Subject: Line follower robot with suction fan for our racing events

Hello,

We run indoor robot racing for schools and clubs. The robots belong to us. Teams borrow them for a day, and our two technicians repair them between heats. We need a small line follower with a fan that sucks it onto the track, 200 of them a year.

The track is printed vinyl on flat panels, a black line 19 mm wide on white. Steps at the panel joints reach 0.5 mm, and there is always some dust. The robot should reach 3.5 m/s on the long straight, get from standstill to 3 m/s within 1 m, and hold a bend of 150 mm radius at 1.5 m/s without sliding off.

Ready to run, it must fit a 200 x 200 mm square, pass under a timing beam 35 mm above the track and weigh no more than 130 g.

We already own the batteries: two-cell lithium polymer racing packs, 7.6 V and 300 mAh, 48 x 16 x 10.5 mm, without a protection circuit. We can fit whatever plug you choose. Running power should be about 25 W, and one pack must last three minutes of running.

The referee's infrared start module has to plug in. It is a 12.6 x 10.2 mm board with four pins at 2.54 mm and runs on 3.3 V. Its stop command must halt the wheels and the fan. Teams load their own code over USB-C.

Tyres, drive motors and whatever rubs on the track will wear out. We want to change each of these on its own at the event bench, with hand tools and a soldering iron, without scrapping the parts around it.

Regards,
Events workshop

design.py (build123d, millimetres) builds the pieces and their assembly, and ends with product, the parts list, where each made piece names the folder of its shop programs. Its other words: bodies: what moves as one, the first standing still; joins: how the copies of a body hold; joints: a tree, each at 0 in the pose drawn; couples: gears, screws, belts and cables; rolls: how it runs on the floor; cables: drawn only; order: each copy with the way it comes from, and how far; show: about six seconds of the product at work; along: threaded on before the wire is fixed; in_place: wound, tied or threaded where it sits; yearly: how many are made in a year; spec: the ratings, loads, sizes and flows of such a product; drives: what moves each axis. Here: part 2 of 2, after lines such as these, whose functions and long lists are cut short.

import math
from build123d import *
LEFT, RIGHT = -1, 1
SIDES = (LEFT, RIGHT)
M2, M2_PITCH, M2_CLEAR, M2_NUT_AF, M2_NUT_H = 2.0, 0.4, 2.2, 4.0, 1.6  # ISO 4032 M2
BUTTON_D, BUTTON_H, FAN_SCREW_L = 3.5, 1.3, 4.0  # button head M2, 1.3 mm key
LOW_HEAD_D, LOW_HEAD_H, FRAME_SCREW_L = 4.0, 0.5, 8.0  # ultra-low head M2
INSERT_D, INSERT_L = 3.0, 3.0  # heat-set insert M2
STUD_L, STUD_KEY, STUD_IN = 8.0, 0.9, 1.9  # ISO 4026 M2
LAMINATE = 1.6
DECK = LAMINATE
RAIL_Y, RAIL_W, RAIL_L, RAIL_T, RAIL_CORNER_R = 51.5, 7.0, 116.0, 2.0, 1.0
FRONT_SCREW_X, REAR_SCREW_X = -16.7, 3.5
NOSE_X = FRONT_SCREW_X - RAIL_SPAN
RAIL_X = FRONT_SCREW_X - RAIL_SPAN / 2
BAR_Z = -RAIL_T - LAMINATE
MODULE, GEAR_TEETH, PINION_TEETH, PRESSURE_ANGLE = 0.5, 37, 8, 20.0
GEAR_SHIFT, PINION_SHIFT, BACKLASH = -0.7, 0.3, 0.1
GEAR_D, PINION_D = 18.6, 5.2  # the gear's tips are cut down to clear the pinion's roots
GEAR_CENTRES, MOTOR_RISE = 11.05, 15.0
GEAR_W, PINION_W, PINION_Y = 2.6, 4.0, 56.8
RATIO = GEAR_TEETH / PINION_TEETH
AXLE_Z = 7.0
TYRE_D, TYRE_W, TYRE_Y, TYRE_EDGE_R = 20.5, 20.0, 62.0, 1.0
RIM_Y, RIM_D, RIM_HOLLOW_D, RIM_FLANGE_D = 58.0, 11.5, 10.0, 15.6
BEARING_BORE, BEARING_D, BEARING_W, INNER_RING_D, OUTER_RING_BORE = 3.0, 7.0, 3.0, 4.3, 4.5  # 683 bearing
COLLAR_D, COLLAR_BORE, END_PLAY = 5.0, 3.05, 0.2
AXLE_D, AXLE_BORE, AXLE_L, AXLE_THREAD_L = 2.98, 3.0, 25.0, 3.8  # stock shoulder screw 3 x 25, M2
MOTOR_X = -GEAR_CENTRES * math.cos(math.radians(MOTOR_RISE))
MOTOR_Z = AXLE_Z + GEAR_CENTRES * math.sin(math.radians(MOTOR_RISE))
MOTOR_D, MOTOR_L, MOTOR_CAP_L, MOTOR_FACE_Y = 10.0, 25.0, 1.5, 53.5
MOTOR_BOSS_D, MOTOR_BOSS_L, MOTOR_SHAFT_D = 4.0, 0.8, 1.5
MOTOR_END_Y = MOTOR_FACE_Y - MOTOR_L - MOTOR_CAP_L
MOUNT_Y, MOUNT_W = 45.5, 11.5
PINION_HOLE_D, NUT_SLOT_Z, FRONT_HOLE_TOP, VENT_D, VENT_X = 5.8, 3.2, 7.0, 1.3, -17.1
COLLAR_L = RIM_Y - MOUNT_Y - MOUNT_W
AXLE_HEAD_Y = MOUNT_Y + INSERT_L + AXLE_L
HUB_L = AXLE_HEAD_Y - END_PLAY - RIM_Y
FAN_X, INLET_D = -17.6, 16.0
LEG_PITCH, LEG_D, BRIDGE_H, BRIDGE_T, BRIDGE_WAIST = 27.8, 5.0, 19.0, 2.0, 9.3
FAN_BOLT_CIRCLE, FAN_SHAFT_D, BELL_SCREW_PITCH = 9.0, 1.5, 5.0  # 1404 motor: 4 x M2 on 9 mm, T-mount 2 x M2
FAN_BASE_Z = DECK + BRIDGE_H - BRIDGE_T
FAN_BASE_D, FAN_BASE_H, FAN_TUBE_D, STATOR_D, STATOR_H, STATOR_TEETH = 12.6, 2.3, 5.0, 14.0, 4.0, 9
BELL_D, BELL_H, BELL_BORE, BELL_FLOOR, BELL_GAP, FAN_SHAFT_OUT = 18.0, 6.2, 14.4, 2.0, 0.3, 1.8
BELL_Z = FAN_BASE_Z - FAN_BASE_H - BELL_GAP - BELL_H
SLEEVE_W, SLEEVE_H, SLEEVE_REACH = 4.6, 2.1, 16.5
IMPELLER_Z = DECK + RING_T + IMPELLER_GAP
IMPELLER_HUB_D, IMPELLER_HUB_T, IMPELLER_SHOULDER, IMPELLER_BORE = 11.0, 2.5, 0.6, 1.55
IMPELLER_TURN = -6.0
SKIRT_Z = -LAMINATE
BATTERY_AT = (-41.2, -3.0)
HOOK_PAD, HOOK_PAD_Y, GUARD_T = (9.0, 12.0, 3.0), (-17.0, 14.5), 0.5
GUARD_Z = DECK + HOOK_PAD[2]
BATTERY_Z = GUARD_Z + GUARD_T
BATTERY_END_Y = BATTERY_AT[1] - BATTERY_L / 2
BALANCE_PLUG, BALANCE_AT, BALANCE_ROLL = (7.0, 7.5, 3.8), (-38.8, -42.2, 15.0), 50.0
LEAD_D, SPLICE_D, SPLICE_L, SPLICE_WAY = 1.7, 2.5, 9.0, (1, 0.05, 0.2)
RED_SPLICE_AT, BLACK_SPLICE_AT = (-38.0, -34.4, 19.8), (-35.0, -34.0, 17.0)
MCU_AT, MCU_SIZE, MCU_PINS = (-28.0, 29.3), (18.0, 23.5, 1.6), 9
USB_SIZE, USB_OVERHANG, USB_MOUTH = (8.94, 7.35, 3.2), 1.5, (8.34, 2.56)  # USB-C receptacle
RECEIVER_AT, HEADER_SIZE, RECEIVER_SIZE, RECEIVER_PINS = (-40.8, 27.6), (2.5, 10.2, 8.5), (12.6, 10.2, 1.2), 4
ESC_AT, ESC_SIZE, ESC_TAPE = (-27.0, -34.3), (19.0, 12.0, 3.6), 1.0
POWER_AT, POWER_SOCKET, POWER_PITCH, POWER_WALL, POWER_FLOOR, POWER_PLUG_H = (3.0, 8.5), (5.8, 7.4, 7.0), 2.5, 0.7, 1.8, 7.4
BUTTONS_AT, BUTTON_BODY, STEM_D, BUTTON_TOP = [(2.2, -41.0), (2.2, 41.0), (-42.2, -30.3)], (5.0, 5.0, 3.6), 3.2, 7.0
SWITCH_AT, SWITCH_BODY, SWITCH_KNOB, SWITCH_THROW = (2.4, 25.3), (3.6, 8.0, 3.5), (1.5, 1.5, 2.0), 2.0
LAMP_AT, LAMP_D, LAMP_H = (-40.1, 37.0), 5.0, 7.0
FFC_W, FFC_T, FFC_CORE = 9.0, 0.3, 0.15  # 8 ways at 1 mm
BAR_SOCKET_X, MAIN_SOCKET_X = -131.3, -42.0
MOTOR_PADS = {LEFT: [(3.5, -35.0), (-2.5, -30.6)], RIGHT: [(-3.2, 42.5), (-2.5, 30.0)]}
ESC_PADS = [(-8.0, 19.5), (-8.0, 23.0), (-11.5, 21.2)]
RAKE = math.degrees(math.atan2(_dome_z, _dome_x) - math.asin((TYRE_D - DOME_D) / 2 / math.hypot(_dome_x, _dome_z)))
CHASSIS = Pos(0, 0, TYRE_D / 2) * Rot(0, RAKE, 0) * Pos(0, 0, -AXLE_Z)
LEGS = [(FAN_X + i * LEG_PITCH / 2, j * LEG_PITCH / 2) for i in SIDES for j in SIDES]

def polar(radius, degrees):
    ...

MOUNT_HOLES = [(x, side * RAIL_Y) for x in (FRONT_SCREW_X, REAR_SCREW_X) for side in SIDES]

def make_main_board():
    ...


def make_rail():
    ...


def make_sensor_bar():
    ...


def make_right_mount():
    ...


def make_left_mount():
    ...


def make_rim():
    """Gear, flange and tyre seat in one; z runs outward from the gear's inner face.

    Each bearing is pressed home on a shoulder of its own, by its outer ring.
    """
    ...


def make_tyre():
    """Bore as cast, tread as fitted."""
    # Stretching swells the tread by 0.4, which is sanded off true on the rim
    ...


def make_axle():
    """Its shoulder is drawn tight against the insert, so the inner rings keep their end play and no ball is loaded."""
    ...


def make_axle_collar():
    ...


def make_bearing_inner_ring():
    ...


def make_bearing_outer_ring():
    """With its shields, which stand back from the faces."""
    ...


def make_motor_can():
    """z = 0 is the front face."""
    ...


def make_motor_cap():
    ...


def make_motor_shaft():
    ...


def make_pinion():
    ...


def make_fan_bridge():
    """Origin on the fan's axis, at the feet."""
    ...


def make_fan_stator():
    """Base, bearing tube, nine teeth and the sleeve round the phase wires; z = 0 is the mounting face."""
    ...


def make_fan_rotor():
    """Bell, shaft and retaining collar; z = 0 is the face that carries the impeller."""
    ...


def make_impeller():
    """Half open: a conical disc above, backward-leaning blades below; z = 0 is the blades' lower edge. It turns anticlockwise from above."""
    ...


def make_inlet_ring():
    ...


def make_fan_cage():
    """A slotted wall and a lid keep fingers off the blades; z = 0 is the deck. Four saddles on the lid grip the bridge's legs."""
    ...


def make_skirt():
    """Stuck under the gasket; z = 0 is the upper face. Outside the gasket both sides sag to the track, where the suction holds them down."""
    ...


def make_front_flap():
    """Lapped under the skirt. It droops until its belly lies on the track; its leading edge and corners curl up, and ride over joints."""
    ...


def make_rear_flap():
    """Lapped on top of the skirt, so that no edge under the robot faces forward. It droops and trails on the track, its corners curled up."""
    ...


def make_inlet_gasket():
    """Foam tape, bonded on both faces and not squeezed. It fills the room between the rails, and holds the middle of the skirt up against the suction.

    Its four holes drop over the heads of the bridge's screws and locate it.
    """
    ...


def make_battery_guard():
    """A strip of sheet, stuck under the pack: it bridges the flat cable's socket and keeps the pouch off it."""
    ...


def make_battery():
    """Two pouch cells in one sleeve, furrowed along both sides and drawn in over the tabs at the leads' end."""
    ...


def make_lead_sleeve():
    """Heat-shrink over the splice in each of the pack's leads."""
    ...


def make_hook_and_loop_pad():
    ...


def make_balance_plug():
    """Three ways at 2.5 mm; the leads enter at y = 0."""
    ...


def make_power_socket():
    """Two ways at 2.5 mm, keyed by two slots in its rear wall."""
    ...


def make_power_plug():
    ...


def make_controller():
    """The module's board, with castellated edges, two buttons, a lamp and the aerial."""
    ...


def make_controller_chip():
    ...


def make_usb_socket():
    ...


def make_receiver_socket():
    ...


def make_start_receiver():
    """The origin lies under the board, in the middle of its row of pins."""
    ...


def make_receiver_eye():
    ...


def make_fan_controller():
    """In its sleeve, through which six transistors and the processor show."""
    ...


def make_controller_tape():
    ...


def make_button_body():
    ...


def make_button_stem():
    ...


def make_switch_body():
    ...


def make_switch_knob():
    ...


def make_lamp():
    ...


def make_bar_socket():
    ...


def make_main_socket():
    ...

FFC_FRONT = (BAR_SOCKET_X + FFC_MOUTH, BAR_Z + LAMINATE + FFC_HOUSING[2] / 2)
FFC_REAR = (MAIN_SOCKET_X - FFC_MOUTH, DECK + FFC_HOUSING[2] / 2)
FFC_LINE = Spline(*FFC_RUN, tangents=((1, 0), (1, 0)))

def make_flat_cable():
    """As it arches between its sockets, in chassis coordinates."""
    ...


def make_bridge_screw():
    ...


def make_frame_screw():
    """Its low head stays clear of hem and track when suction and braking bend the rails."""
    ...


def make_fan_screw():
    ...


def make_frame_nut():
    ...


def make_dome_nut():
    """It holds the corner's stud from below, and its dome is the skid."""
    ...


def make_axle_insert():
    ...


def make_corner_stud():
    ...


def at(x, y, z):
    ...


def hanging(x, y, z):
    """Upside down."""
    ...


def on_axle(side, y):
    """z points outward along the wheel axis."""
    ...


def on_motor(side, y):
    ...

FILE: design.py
def on_splice(start):
    """z points along the lead."""
    return CHASSIS * Plane(start, z_dir=SPLICE_WAY).location


def in_mesh(side, turn=0):
    """Turns a gear so that its first tooth lies on the line of centres, toward the front."""
    return Rot(0, 0, 180 + side * MOTOR_RISE + turn)


def point(x, y, z):
    return [round(v, 3) for v in at(x, y, z).position]


def way(x, y, z):
    return [round(v, 5) for v in Vector(x, y, z).normalized().rotate(Axis.Y, RAKE)]


if __name__ == "__main__":
    rail, dome_nut, rim, tyre, axle, collar = make_rail(), make_dome_nut(), make_rim(), make_tyre(), make_axle(), make_axle_collar()
    inner_ring, outer_ring = make_bearing_inner_ring(), make_bearing_outer_ring()
    can, cap, shaft, pinion = make_motor_can(), make_motor_cap(), make_motor_shaft(), make_pinion()
    frame_screw, frame_nut, fan_screw, bridge_screw = make_frame_screw(), make_frame_nut(), make_fan_screw(), make_bridge_screw()
    axle_insert, corner_stud, lead_sleeve = make_axle_insert(), make_corner_stud(), make_lead_sleeve()
    hook_pad, button_body, button_stem = make_hook_and_loop_pad(), make_button_body(), make_button_stem()
    bearing_places = [on_axle(side, RIM_Y + y) for side in SIDES for y in (0, HUB_L - BEARING_W)]
    spinning = at(FAN_X, 0, 0) * Rot(0, 0, IMPELLER_TURN)
    module_top = at(*MCU_AT, DECK + MCU_SIZE[2])
    receiver_place = at(*RECEIVER_AT, DECK + HEADER_SIZE[2])
    assembly = Compound(children=[
        CHASSIS * make_main_board(),  # Main board-1
        *[at(RAIL_X, side * RAIL_Y, -RAIL_T) * rail for side in SIDES],  # Rail
        at(NOSE_X, 0, BAR_Z) * make_sensor_bar(),  # Sensor bar-1
        *[hanging(NOSE_X, side * RAIL_Y, BAR_Z) * dome_nut for side in SIDES],  # Dome nut
        at(0, -MOUNT_Y, 0) * make_left_mount(),  # Left mount-1
        at(0, MOUNT_Y, 0) * make_right_mount(),  # Right mount-1
        *[on_motor(side, MOTOR_FACE_Y) * can for side in SIDES],  # Motor can
        *[on_motor(side, MOTOR_FACE_Y - MOTOR_L) * cap for side in SIDES],  # Motor cap
        *[on_motor(side, MOTOR_FACE_Y) * shaft for side in SIDES],  # Motor shaft
        *[on_motor(side, PINION_Y) * in_mesh(side, 180 / PINION_TEETH) * pinion for side in SIDES],  # Pinion
        *[on_axle(side, RIM_Y) * in_mesh(side) * rim for side in SIDES],  # Rim
        *[on_axle(side, TYRE_Y) * tyre for side in SIDES],  # Tyre
        *[place * inner_ring for place in bearing_places],  # Bearing inner ring
        *[place * outer_ring for place in bearing_places],  # Bearing outer ring
        *[on_axle(side, MOUNT_Y + MOUNT_W) * collar for side in SIDES],  # Axle collar
        *[on_axle(side, AXLE_HEAD_Y) * axle for side in SIDES],  # Axle
        *[on_axle(side, MOUNT_Y) * Rot(180, 0, 0) * axle_insert for side in SIDES],  # Axle insert
        *[hanging(FRONT_SCREW_X, side * RAIL_Y, LOW_HEAD_H - RAIL_T) * frame_screw for side in SIDES],  # Frame screw
        *[hanging(REAR_SCREW_X, side * RAIL_Y, 0) * frame_screw for side in SIDES],  # Frame screw
        *[at(NOSE_X, side * RAIL_Y, BAR_Z - STUD_IN + STUD_L) * corner_stud for side in SIDES],  # Corner stud
        *[at(x, y, NUT_SLOT_Z) * frame_nut for x, y in MOUNT_HOLES],  # Frame nut
        *[at(NOSE_X, side * RAIL_Y, 0) * Rot(0, 0, 30) * frame_nut for side in SIDES],  # Frame nut
        at(FAN_X, 0, DECK) * make_fan_bridge(),  # Fan bridge-1
        at(FAN_X, 0, FAN_BASE_Z) * make_fan_stator(),  # Fan stator-1
        spinning * Pos(0, 0, BELL_Z) * make_fan_rotor(),  # Fan rotor-1
        spinning * Pos(0, 0, IMPELLER_Z) * make_impeller(),  # Impeller-1
        at(FAN_X, 0, DECK) * make_inlet_ring(),  # Inlet ring-1
        at(FAN_X, 0, DECK) * make_fan_cage(),  # Fan cage-1
        *[at(FAN_X, 0, DECK + BRIDGE_H) * Pos(*polar(FAN_BOLT_CIRCLE / 2, turn)) * fan_screw for turn in range(45, 360, 90)],  # Fan screw
        *[spinning * Pos(side * BELL_SCREW_PITCH / 2, 0, BELL_Z - IMPELLER_HUB_T) * Rot(180, 0, 0) * fan_screw for side in SIDES],  # Fan screw
        *[hanging(x, y, 0) * bridge_screw for x, y in LEGS],  # Bridge screw
        at(0, 0, SKIRT_Z) * make_skirt(),  # Skirt-1
        at(0, 0, SKIRT_Z) * make_front_flap(),  # Front flap-1
        at(0, 0, SKIRT_Z) * make_rear_flap(),  # Rear flap-1
        at(0, 0, SKIRT_Z) * make_inlet_gasket(),  # Inlet gasket-1
        at(*BATTERY_AT, BATTERY_Z) * make_battery(),  # Battery-1
        at(BATTERY_AT[0], sum(HOOK_PAD_Y) / 2, GUARD_Z) * make_battery_guard(),  # Battery guard-1
        *[on_splice(start) * lead_sleeve for start in (RED_SPLICE_AT, BLACK_SPLICE_AT)],  # Lead sleeve
        *[at(BATTERY_AT[0], y, DECK) * hook_pad for y in HOOK_PAD_Y],  # Hook-and-loop pad
        at(*BALANCE_AT) * Rot(0, BALANCE_ROLL, 0) * make_balance_plug(),  # Balance plug-1
        at(*POWER_AT, DECK) * make_power_socket(),  # Power socket-1
        at(*POWER_AT, DECK + POWER_FLOOR) * make_power_plug(),  # Power plug-1
        at(*MCU_AT, DECK) * make_controller(),  # Controller-1
        module_top * Pos(0, -2.8) * Rot(0, 0, 45) * make_controller_chip(),  # Controller chip-1
        module_top * Pos(0, MCU_SIZE[1] / 2 + USB_OVERHANG) * make_usb_socket(),  # USB socket-1
        at(*RECEIVER_AT, DECK) * make_receiver_socket(),  # Receiver socket-1
        receiver_place * make_start_receiver(),  # Start receiver-1
        receiver_place * Pos(-10.2, 0, RECEIVER_SIZE[2]) * make_receiver_eye(),  # Receiver eye-1
        at(*ESC_AT, DECK + ESC_TAPE) * make_fan_controller(),  # Fan controller-1
        at(*ESC_AT, DECK) * make_controller_tape(),  # Controller tape-1
        *[at(x, y, DECK) * button_body for x, y in BUTTONS_AT],  # Button body
        *[at(x, y, DECK + BUTTON_BODY[2]) * button_stem for x, y in BUTTONS_AT],  # Button stem
        at(*SWITCH_AT, DECK) * make_switch_body(),  # Switch body-1
        at(*SWITCH_AT, DECK + SWITCH_BODY[2] - 1) * Pos(0, -SWITCH_THROW / 2) * make_switch_knob(),  # Switch knob-1
        at(*LAMP_AT, DECK) * make_lamp(),  # Lamp-1
        at(BAR_SOCKET_X, 0, BAR_Z + LAMINATE) * make_bar_socket(),  # Bar socket-1
        at(MAIN_SOCKET_X, 0, DECK) * Rot(0, 0, 180) * make_main_socket(),  # Main socket-1
        CHASSIS * make_flat_cable(),  # Flat cable-1
    ])


# ---------------------------------------------------------------- product

def wire(d, colour, *stations):
    """A lead on the chassis through stations (x, y, z, direction)."""
    return {"d": d, "finish": f"{colour} plastic", "through": [["chassis", point(x, y, z), way(*heading)] for x, y, z, heading in stations]}


def through_splice(start):
    return [(*(Vector(start) + Vector(SPLICE_WAY).normalized() * run), SPLICE_WAY) for run in (0, SPLICE_L)]


def put(*copies, come=(0, 0, 1), travel=30):
    return {"put": list(copies), "from": way(*come), "travel": travel}


def made(folder, material, finish, **more):
    return {"folder": folder, "material": material, "finish": finish, **more}


def bought(name, material, finish, grams, **more):
    return {"bought": name, "material": material, "finish": finish, "grams": grams, **more}


def patched_screw(name, grams, length, start=0.0):
    return bought(f"{name}, with nylon locking patch", "stainless steel", "stainless steel", grams,
                  threads=[{"male": True, "d": M2, "pitch": M2_PITCH, "from": [0, 0, -start], "to": [0, 0, -start - length]}])


def tapped(x, y, z0, z1):
    return {"male": False, "d": M2, "pitch": M2_PITCH, "from": [x, y, z0], "to": [x, y, z1]}


def drive_steps(n, side, mount):
    """One wheel drive, built aside."""
    out, back, inner, outer = (0, side, 0), (0, -side, 0), 2 * n - 1, 2 * n
    bearing = lambda k: (f"Bearing inner ring-{k}", f"Bearing outer ring-{k}")
    return [
        {"group": f"motor {n}", "steps": [{"put": [f"Motor can-{n}", f"Motor cap-{n}", f"Motor shaft-{n}"]}, put(f"Pinion-{n}", come=out, travel=10)]},
        {"group": f"wheel {n}", "steps": [{"put": [f"Rim-{n}"]}, put(*bearing(inner), come=back, travel=10), put(*bearing(outer), come=out, travel=20),
                                          put(f"Tyre-{n}", come=out, travel=25), put(f"Axle-{n}", come=out, travel=45),
                                          put(f"Axle collar-{n}", come=back, travel=20)]},
        {"group": f"drive {n}", "steps": [{"put": [mount]}, put(f"Axle insert-{n}", come=back, travel=8), put(f"Frame nut-{n}", come=(-1, 0, 0), travel=8),
                                          put(f"Frame nut-{n + 2}", come=(1, 0, 0), travel=8), put(f"@motor {n}", come=back, travel=22),
                                          put(f"@wheel {n}", come=out, travel=20)]},
    ]


RED, BLACK_MASK, BLACK_FILM, WHITE, BLUE = "#e3121f plastic", "#1d1d21 plastic", "#141416 plastic", "#f2f0ea plastic", "#1e62b0 plastic"
DRIVE_MOTOR = "coreless DC motor 1025, 7.4 V, 18000 rpm, 2.1 A stall"
FAN_MOTOR = "brushless outrunner motor 1404, 4600 Kv, 7.6 V 12 W"
CONTROLLER = "ESP32-S3-Zero controller module, fed at 3.3 V"
RECEIVER = "infrared start receiver module 3.3 V"
FLAT_CABLE_SOCKET = "flat cable socket Molex 200528-0080, 8 ways at 1 mm, latching, 1.9 high"
BUTTON, SWITCH = "tactile switch 5 x 5 x 7, 12 V 50 mA", "slide switch SPDT, 12 V 0.3 A"
UP, DOWN, AHEAD, ASTERN, TO_LEFT, TO_RIGHT = (0, 0, 1), (0, 0, -1), (-1, 0, 0), (1, 0, 0), (0, -1, 0), (0, 1, 0)
PLUG_TOP, ESC_SIDE, ESC_Z = DECK + POWER_FLOOR + POWER_PLUG_H, ESC_AT[1] + ESC_SIZE[1] / 2, DECK + ESC_TAPE + 1.5
SLEEVE_Z = FAN_BASE_Z - FAN_BASE_H + SLEEVE_H / 2

product = {
    "name": "Robot with suction fan",
    "yearly": 200,
    "pieces": {
        "Main board": made("main_board", "FR4", BLACK_MASK),
        "Sensor bar": made("sensor_bar", "FR4", BLACK_MASK),
        "Rail": made("rail", "FR4", BLACK_MASK),
        "Left mount": made("left_mount", "ABS", RED),
        "Right mount": made("right_mount", "ABS", RED),
        "Rim": made("rim", "resin", "#c8141c plastic"),
        "Tyre": made("tyre", "rubber", "#12806a rubber"),  # two-part polyurethane rubber of 30 Shore A, cast cold
        "Fan bridge": made("fan_bridge", "PETG", RED),
        "Impeller": made("impeller", "PA12", RED),
        "Inlet ring": made("inlet_ring", "PET", "#d9d9de plastic"),
        "Fan cage": made("fan_cage", "PA12", RED),
        "Skirt": made("skirt", "fabric", BLACK_FILM),  # cloth tape with a polyethylene skin, which slides and doesn't fray
        "Front flap": made("front_flap", "fabric", BLACK_FILM),
        "Rear flap": made("rear_flap", "fabric", BLACK_FILM),
        "Inlet gasket": made("inlet_gasket", "foam", "black foam"),
        "Battery guard": made("battery_guard", "PET", BLACK_FILM),
        "Motor can": bought(DRIVE_MOTOR, "steel", "chrome", 8.2),
        "Motor cap": bought(DRIVE_MOTOR, "PA6", "black plastic", 0.3),
        "Motor shaft": bought(DRIVE_MOTOR, "steel", "steel", 0.45),
        "Pinion": bought(f"motor pinion, module {MODULE}, {PINION_TEETH} teeth, profile shift +{PINION_SHIFT}, tips {PINION_D}, for a {MOTOR_SHAFT_D} mm shaft",
                         "brass", "brass", 0.4),
        "Axle": patched_screw(f"precision socket shoulder screw {AXLE_BORE:g} x {AXLE_L:g}, M2", 1.7, AXLE_THREAD_L, start=AXLE_L),
        "Axle collar": bought(f"shim washer {BEARING_BORE:g} x {COLLAR_D:g} x {COLLAR_L:g}", "stainless steel", "stainless steel", 0.1),
        "Bearing inner ring": {"bought": "BEARING 683"},
        "Bearing outer ring": {"bought": "BEARING 683"},
        "Fan stator": bought(FAN_MOTOR, "aluminium", "#232326 paint", 5.0, threads=[tapped(*polar(FAN_BOLT_CIRCLE / 2, turn), 0, -FAN_BASE_H) for turn in range(45, 360, 90)]),
        "Fan rotor": bought(FAN_MOTOR, "steel", "#2e2428 paint", 4.0, threads=[tapped(side * BELL_SCREW_PITCH / 2, 0, 0, BELL_FLOOR) for side in SIDES]),
        "Frame screw": patched_screw(f"ultra-low head screw M2 x {FRAME_SCREW_L:g}, head {LOW_HEAD_D:g} x {LOW_HEAD_H:g}, Torx T4", 0.2, FRAME_SCREW_L),
        "Corner stud": patched_screw(f"socket set screw M2 x {STUD_L:g}", 0.14, STUD_L),
        "Dome nut": {"bought": "DIN1587 M2"},
        "Frame nut": {"bought": "ISO4032 M2"},
        "Axle insert": {"bought": f"INSERT M2x{INSERT_L:g}"},
        "Bridge screw": {"bought": "TAPPING 1.9x6"},
        "Fan screw": patched_screw(f"button head socket screw M2 x {FAN_SCREW_L:g}", 0.15, FAN_SCREW_L),
        "Battery": bought("lithium polymer battery 2S 7.6 V 300 mAh 80C", "lithium polymer", "#d6cbe0 plastic", 15.5),
        "Lead sleeve": bought("heat-shrink sleeve 3.2 to 1.6, 9 long", "HDPE", "black plastic", 0.03),
        "Hook-and-loop pad": bought("self-adhesive hook-and-loop pad 9 x 12", "fabric", "black fabric", 0.1),
        "Balance plug": bought("balance plug XH, 3 ways at 2.5 mm", "PA6", WHITE, 0.3),
        "Power socket": bought("wire-to-board socket, 2 ways at 2.5 mm, 4.2 A", "PA6", WHITE, 0.3),
        "Power plug": bought("crimp plug, 2 ways at 2.5 mm, 4.2 A", "PA6", WHITE, 0.3),
        "Controller": bought(CONTROLLER, "FR4", BLUE, 1.3),
        "Controller chip": bought(CONTROLLER, "epoxy", "#2a2a2e plastic", 0.2),
        "USB socket": bought(CONTROLLER, "stainless steel", "stainless steel", 0.6),
        "Receiver socket": bought("pin socket, 4 ways at 2.54 mm", "PBT-GF30", "black plastic", 0.4),
        "Start receiver": bought(RECEIVER, "FR4", BLUE, 0.6),
        "Receiver eye": bought(RECEIVER, "epoxy", "black plastic", 0.1),
        "Fan controller": bought("brushless speed controller 20 A, 2S to 4S", "FR4", "#45474d plastic", 3.5),
        "Controller tape": bought("double-sided foam tape 1 mm", "foam", "black foam", 0.05),
        "Button body": bought(BUTTON, "PA6", "black plastic", 0.2),
        "Button stem": bought(BUTTON, "PA6", WHITE, 0.05),
        "Switch body": bought(SWITCH, "steel", "steel", 0.3),
        "Switch knob": bought(SWITCH, "PA6", "black plastic", 0.02),
        "Lamp": bought("clear LED 5 mm, red, 2 V 10 mA", "epoxy", "clear", 0.3),
        "Bar socket": bought(FLAT_CABLE_SOCKET, "PA6", WHITE, 0.2),
        "Main socket": bought(FLAT_CABLE_SOCKET, "PA6", WHITE, 0.2),
        "Flat cable": bought("flat flexible cable, 8 ways at 1 mm, 90 long", "PET", "#f4f5f7 plastic", 0.5, flexible=True),
    },
    "bodies": {
        "chassis": ["Main board-1"],
        "left wheel": ["Rim-1", "Tyre-1", "Bearing outer ring-1", "Bearing outer ring-2"],
        "right wheel": ["Rim-2", "Tyre-2", "Bearing outer ring-3", "Bearing outer ring-4"],
        "left rotor": ["Motor shaft-1", "Pinion-1"],
        "right rotor": ["Motor shaft-2", "Pinion-2"],
        "fan": ["Fan rotor-1", "Impeller-1", "Fan screw-5", "Fan screw-6"],
    },
    "joins": [
        ["Motor can-1", "Left mount-1", "press"], ["Motor can-2", "Right mount-1", "press"],  # a worn motor is pushed out through the pinion's hole
        *([f"Pinion-{n}", f"Motor shaft-{n}", "press"] for n in (1, 2)),
        ["Axle insert-1", "Left mount-1", "press"], ["Axle insert-2", "Right mount-1", "press"],  # pressed in hot, flush with the inner face
        *([f"Tyre-{n}", f"Rim-{n}", "press"] for n in (1, 2)),
        ["Fan cage-1", "Fan bridge-1", "press"],  # if it slips, the inlet ring stops it before its lid meets the impeller
        *([f"Bearing outer ring-{k}", f"Rim-{(k + 1) // 2}", "press"] for k in (1, 2, 3, 4)),
        *([part, "Main board-1", "solder"] for part in ("Controller-1", "Power socket-1", "Receiver socket-1", "Button body-1", "Button body-2",
                                                        "Button body-3", "Switch body-1", "Lamp-1", "Main socket-1")),
        ["Bar socket-1", "Sensor bar-1", "solder"],
        *(["Flat cable-1", socket, "clamp"] for socket in ("Bar socket-1", "Main socket-1")),
        ["Power plug-1", "Power socket-1", "press"], ["Start receiver-1", "Receiver socket-1", "press"],  # held by their contacts' springs
        *([part, "Main board-1", "glue"] for part in ("Inlet ring-1", "Inlet gasket-1", "Controller tape-1", "Hook-and-loop pad-1", "Hook-and-loop pad-2")),
        *([part, "Skirt-1", "glue"] for part in ("Inlet gasket-1", "Front flap-1", "Rear flap-1")),  # by the tapes' own adhesive; a worn strip peels off
        ["Fan controller-1", "Controller tape-1", "glue"], ["Battery-1", "Battery guard-1", "glue"],
        *(["Battery guard-1", f"Hook-and-loop pad-{n}", "glue"] for n in (1, 2)),  # each pad is a pair that peels apart for charging
    ],
    "joints": [
        *({"name": f"{name} wheel", "type": "hinge", "on": "chassis", "moves": f"{name} wheel", "at": point(0, side * (RIM_Y + HUB_L / 2), AXLE_Z), "axis": [0, -1, 0]}
          for name, side in (("left", LEFT), ("right", RIGHT))),
        *({"name": f"{name} rotor", "type": "hinge", "on": "chassis", "moves": f"{name} rotor", "at": point(MOTOR_X, side * MOTOR_FACE_Y, MOTOR_Z), "axis": [0, -1, 0]}
          for name, side in (("left", LEFT), ("right", RIGHT))),
        {"name": "fan", "type": "hinge", "on": "chassis", "moves": "fan", "at": point(FAN_X, 0, FAN_BASE_Z - FAN_BASE_H), "axis": way(*UP)},
    ],
    "couples": [{"follows": f"{name} rotor", "drive": f"{name} wheel", "ratio": -RATIO, "between": [f"Pinion-{n}", f"Rim-{n}"]} for n, name in ((1, "left"), (2, "right"))],
    # Motor: 2.5 mN m rated, 8 mN m at stall, 18000 rpm; through 37:8 at 88 % that is 3900 rpm and 4.2 m/s at the tyre.
    # Fan: the limp tape hangs to the track all round, and the suction draws it down to seal; about 100 mm2 still leak at its creases and corners.
    # Over the 60 cm2 inside that seal, 330 Pa at 24000 rpm give 2 N of downforce, and the full 30000 rpm 3 N.
    "drives": [
        *({"joint": f"{name} wheel", "by": [f"Motor can-{n}", f"Motor shaft-{n}"], "rated": 0.010, "peak": 0.032, "speed": 23300} for n, name in ((1, "left"), (2, "right"))),
        {"joint": "fan", "by": ["Fan stator-1", "Fan rotor-1"], "rated": 0.003, "peak": 0.012, "speed": 180000},
    ],
    "rolls": {"along": [-1, 0, 0], "wheels": [["left wheel", "Tyre-1"], ["right wheel", "Tyre-2"]]},  # it steers by their difference in speed
    # Rails: 7.6 V from the battery through the 4.2 A plug, a 4 A fuse and the switched transistor; the bare test pads lie behind all three.
    # It carries 3.3 A running and 4.16 A at most: 2.26 A for both wheels, 1.6 A for the fan and 0.3 A for the logic.
    # 5 V, 0.5 A from the step-down converter; from it 3.3 V, 0.5 A by the linear regulator, for controller, bar and receiver.
    # Wheel motors: one H-bridge each, of four 12 A transistors and a MIC4426 driver, by a red and a black lead, 0.7 A running; the bridges also brake.
    # The controller reads each bridge's shunt, and by the duty holds one motor alone to 2.1 A, or both to 1.13 A each.
    # It stops a motor after 0.3 s at its limit or 2 s above 0.7 A: a stall warms a winding by 12 K.
    # Fan motor: the 20 A controller, by three phase wires; it ramps the motor up, so that 5.8 A in the phases at the start take 1.4 A of the pack;
    # red, black and yellow wires bring it supply and command.
    # Line sensors: multiplexer on the bar, then the flat cable to the controller's analogue input.
    # Stop: on the receiver's signal, or when a divider shows the battery low, the controller brakes both motors and stops the fan.
    # Whatever the code does, the fall of the receiver's signal also sets a latch. Through four AND gates it holds the inputs of both
    # MIC4426 low, which brakes the motors, and it opens a transistor in the fan controller's supply. Switching on resets it.
    # The slide switch cuts every rail, and so does a comparator at 6.2 V: the racing pack has no protection board of its own.
    "cables": [
        # Battery to power plug
        wire(LEAD_D, "red", (-43.0, BATTERY_END_Y, 17.5, (0, -1, 0.1)), *through_splice(RED_SPLICE_AT),
             (-15.0, -25.0, 22.8, (1, 1, 0)), (-6.0, -12.5, 22.0, (0.6, 1, -0.1)), (1.5, 1.5, 18.6, (0.35, 1, -0.5)),
             (POWER_AT[0], POWER_AT[1] - POWER_PITCH / 2, PLUG_TOP, DOWN)),
        wire(LEAD_D, "black", (-40.0, BATTERY_END_Y, 15.0, (0, -1, 0.1)), *through_splice(BLACK_SPLICE_AT),
             (-13.4, -26.0, 22.0, (1, 1, 0.1)), (-4.3, -13.2, 21.9, (0.6, 1, -0.1)), (3.4, 2.5, 19.2, (0.2, 1, -0.4)),
             (POWER_AT[0], POWER_AT[1] + POWER_PITCH / 2, PLUG_TOP, DOWN)),
        # Battery to balance plug
        *(wire(1.2, colour, (-38.6, BATTERY_END_Y, 11.0 - 1.3 * k, TO_LEFT),
               (BALANCE_AT[0] + k * polar(POWER_PITCH, BALANCE_ROLL)[0], BALANCE_AT[1], BALANCE_AT[2] - k * polar(POWER_PITCH, BALANCE_ROLL)[1], TO_LEFT))
          for k, colour in ((-1, "red"), (0, "black"), (1, "red"))),
        # Left motor
        wire(1.1, "red", (MOTOR_X - 1.5, -MOTOR_END_Y, MOTOR_Z + 2, TO_RIGHT), (-15.0, -23.2, 11.0, (-1, 0, -0.2)), (-18.4, -27.5, 10.0, (0, -1, -0.1)),
             (-17.2, -38.5, 8.6, (0.1, -1, -0.4)), (-13.0, -43.4, 3.9, (1, -0.2, -0.2)), (-7.0, -43.0, 3.7, (1, 0.2, 0)),
             (-2.3, -37.8, 5.6, (0.5, 1, 0.3)), (*MOTOR_PADS[LEFT][0], DECK, DOWN)),
        wire(1.1, "black", (MOTOR_X + 2.5, -MOTOR_END_Y, MOTOR_Z, TO_RIGHT), (-4.2, -23.4, 9.4, (1, 0, -0.1)), (-1.0, -27.5, 7.8, (-0.1, -1, -0.5)),
             (*MOTOR_PADS[LEFT][1], DECK, DOWN)),
        # Right motor, its red lead coiled once
        wire(1.1, "red", (MOTOR_X + 1.5, MOTOR_END_Y, MOTOR_Z + 2, TO_LEFT), (-5.2, 23.2, 11.0, (1, 0, -0.2)), (-2.0, 27.5, 9.6, (0, 1, -0.1)),
             (-1.8, 33.5, 9.0, (0.1, 1, -0.1)), (1.6, 37.0, 7.4, (1, 0, -0.5)), (5.0, 33.3, 5.6, (0, -1, -0.1)), (1.5, 29.8, 6.0, (-1, 0, 0.1)),
             (-2.6, 33.8, 6.8, (-0.2, 1, 0.1)), (-3.2, 38.8, 6.4, (0, 1, -0.3)), (*MOTOR_PADS[RIGHT][0], DECK, DOWN)),
        wire(1.1, "black", (MOTOR_X + 1.5, MOTOR_END_Y, MOTOR_Z - 2, TO_LEFT), (-5.2, 23.3, 7.4, (1, 0, -0.1)), (-2.2, 26.8, 6.0, (0, 1, -0.4)),
             (*MOTOR_PADS[RIGHT][1], DECK, DOWN)),
        # Main board to fan controller, round the front of the bridge
        *(wire(1.1, colour, (*pad, DECK, UP), (pad[0] - 5.5, y, z + 0.6, AHEAD), (-30.0, y, z, AHEAD), (-34.9, y - 5.5, z, TO_LEFT),
               (-34.9, -18.0, z, TO_LEFT), (end_x, ESC_SIDE, ESC_Z, TO_LEFT))
          for colour, pad, y, z, end_x in (("red", ESC_PADS[0], 18.6, 8.2, -35.4), ("black", ESC_PADS[1], 18.6, 5.6, -32.2), ("yellow", ESC_PADS[2], 18.9, 6.9, -33.8))),
        # Fan controller to fan motor
        *(wire(1.0, "black", (FAN_X + 1.3 * k, -SLEEVE_REACH, SLEEVE_Z, TO_LEFT), (FAN_X - 1.5 + 1.6 * k, -21.0, 13.0, (-0.3, 0, -1)),
               (-21.5 + 1.8 * k, -22.0, 8.5, (-0.1, -0.3, -1)), (-21.8 + 2.0 * k, ESC_SIDE, ESC_Z, TO_LEFT)) for k in (-1, 0, 1)),
        wire(FFC_CORE, "white", (FFC_FRONT[0], 0, FFC_FRONT[1], ASTERN),
             *(((FFC_LINE @ t).X, 0, (FFC_LINE @ t).Y, (1, 0, (FFC_LINE % t).Y / (FFC_LINE % t).X)) for t in (k / 12 for k in range(1, 12))),
             (FFC_REAR[0], 0, FFC_REAR[1], ASTERN)),
    ],
    "order": [
        {"put": ["Main board-1"]},
        put("Controller-1", "Controller chip-1", "USB socket-1"),
        put("Power socket-1", "Receiver socket-1", "Lamp-1", "Main socket-1"),
        *(put(f"Button body-{n}", f"Button stem-{n}") for n in (1, 2, 3)),
        put("Switch body-1", "Switch knob-1"),
        put("Inlet ring-1"),
        *drive_steps(1, LEFT, "Left mount-1"), put("@drive 1"), put("Frame screw-3", come=DOWN, travel=12),
        *drive_steps(2, RIGHT, "Right mount-1"), put("@drive 2"), put("Frame screw-4", come=DOWN, travel=12),
        put("Rail-1", "Rail-2", come=DOWN, travel=10),
        put("Frame screw-1", "Frame screw-2", come=DOWN, travel=12),
        {"group": "fan unit", "steps": [{"put": ["Fan bridge-1"]}, put("Fan stator-1", "Fan rotor-1", come=DOWN),
                                        put(*(f"Fan screw-{n}" for n in (1, 2, 3, 4)), travel=8),
                                        put("Fan cage-1", come=DOWN, travel=15), put("Impeller-1", come=DOWN, travel=15),
                                        put("Fan screw-5", "Fan screw-6", come=DOWN, travel=15)]},
        put("@fan unit"),
        put(*(f"Bridge screw-{n}" for n in (1, 2, 3, 4)), come=DOWN, travel=10),
        # The bar stands on its dome nuts; their studs pilot the rails, and only the upper nuts are left to drive
        *({"group": f"skid {n}", "steps": [{"put": [f"Dome nut-{n}"]}, put(f"Corner stud-{n}", travel=10)]} for n in (1, 2)),
        {"group": "bar", "steps": [{"put": ["Sensor bar-1"]}, put("Bar socket-1", travel=10), *(put(f"@skid {n}", come=DOWN, travel=10) for n in (1, 2))]},
        put("@bar", come=DOWN, travel=10),
        put("Frame nut-5", "Frame nut-6", travel=8),
        {"put": ["Flat cable-1"], "in_place": "threaded"},  # bowed, slid into both sockets and latched
        put("Controller tape-1"), put("Fan controller-1"),
        put("Start receiver-1", "Receiver eye-1"),
        # The leads of motors and fan controller are soldered and clipped before the gasket covers the board
        put("Inlet gasket-1", come=DOWN, travel=10),
        {"group": "skirt", "steps": [{"put": ["Skirt-1"]}, put("Front flap-1", come=DOWN, travel=10), put("Rear flap-1", travel=10)]},
        put("@skirt", come=DOWN, travel=10),
        put("Hook-and-loop pad-1", "Hook-and-loop pad-2"),
        {"group": "pack", "steps": [{"put": ["Battery-1"]}, put("Battery guard-1", come=DOWN, travel=10)]},
        put("@pack"), put("Balance plug-1"), put("Lead sleeve-2"), put("Lead sleeve-1"), put("Power plug-1"),
    ],
    "show": [
        {"move": {"fan": 1080}, "seconds": 1},
        {"move": {"fan": 4680, "roll": 260}, "seconds": 2.5},
        {"move": {"fan": 5400}, "seconds": 0.5, "steady": True},
        {"move": {"fan": 8280, "roll": 0}, "seconds": 2},
    ],
    "spec": {"size": [170, 165, 26], "grams": 117, "volts": 7.6, "watts": 25},
}
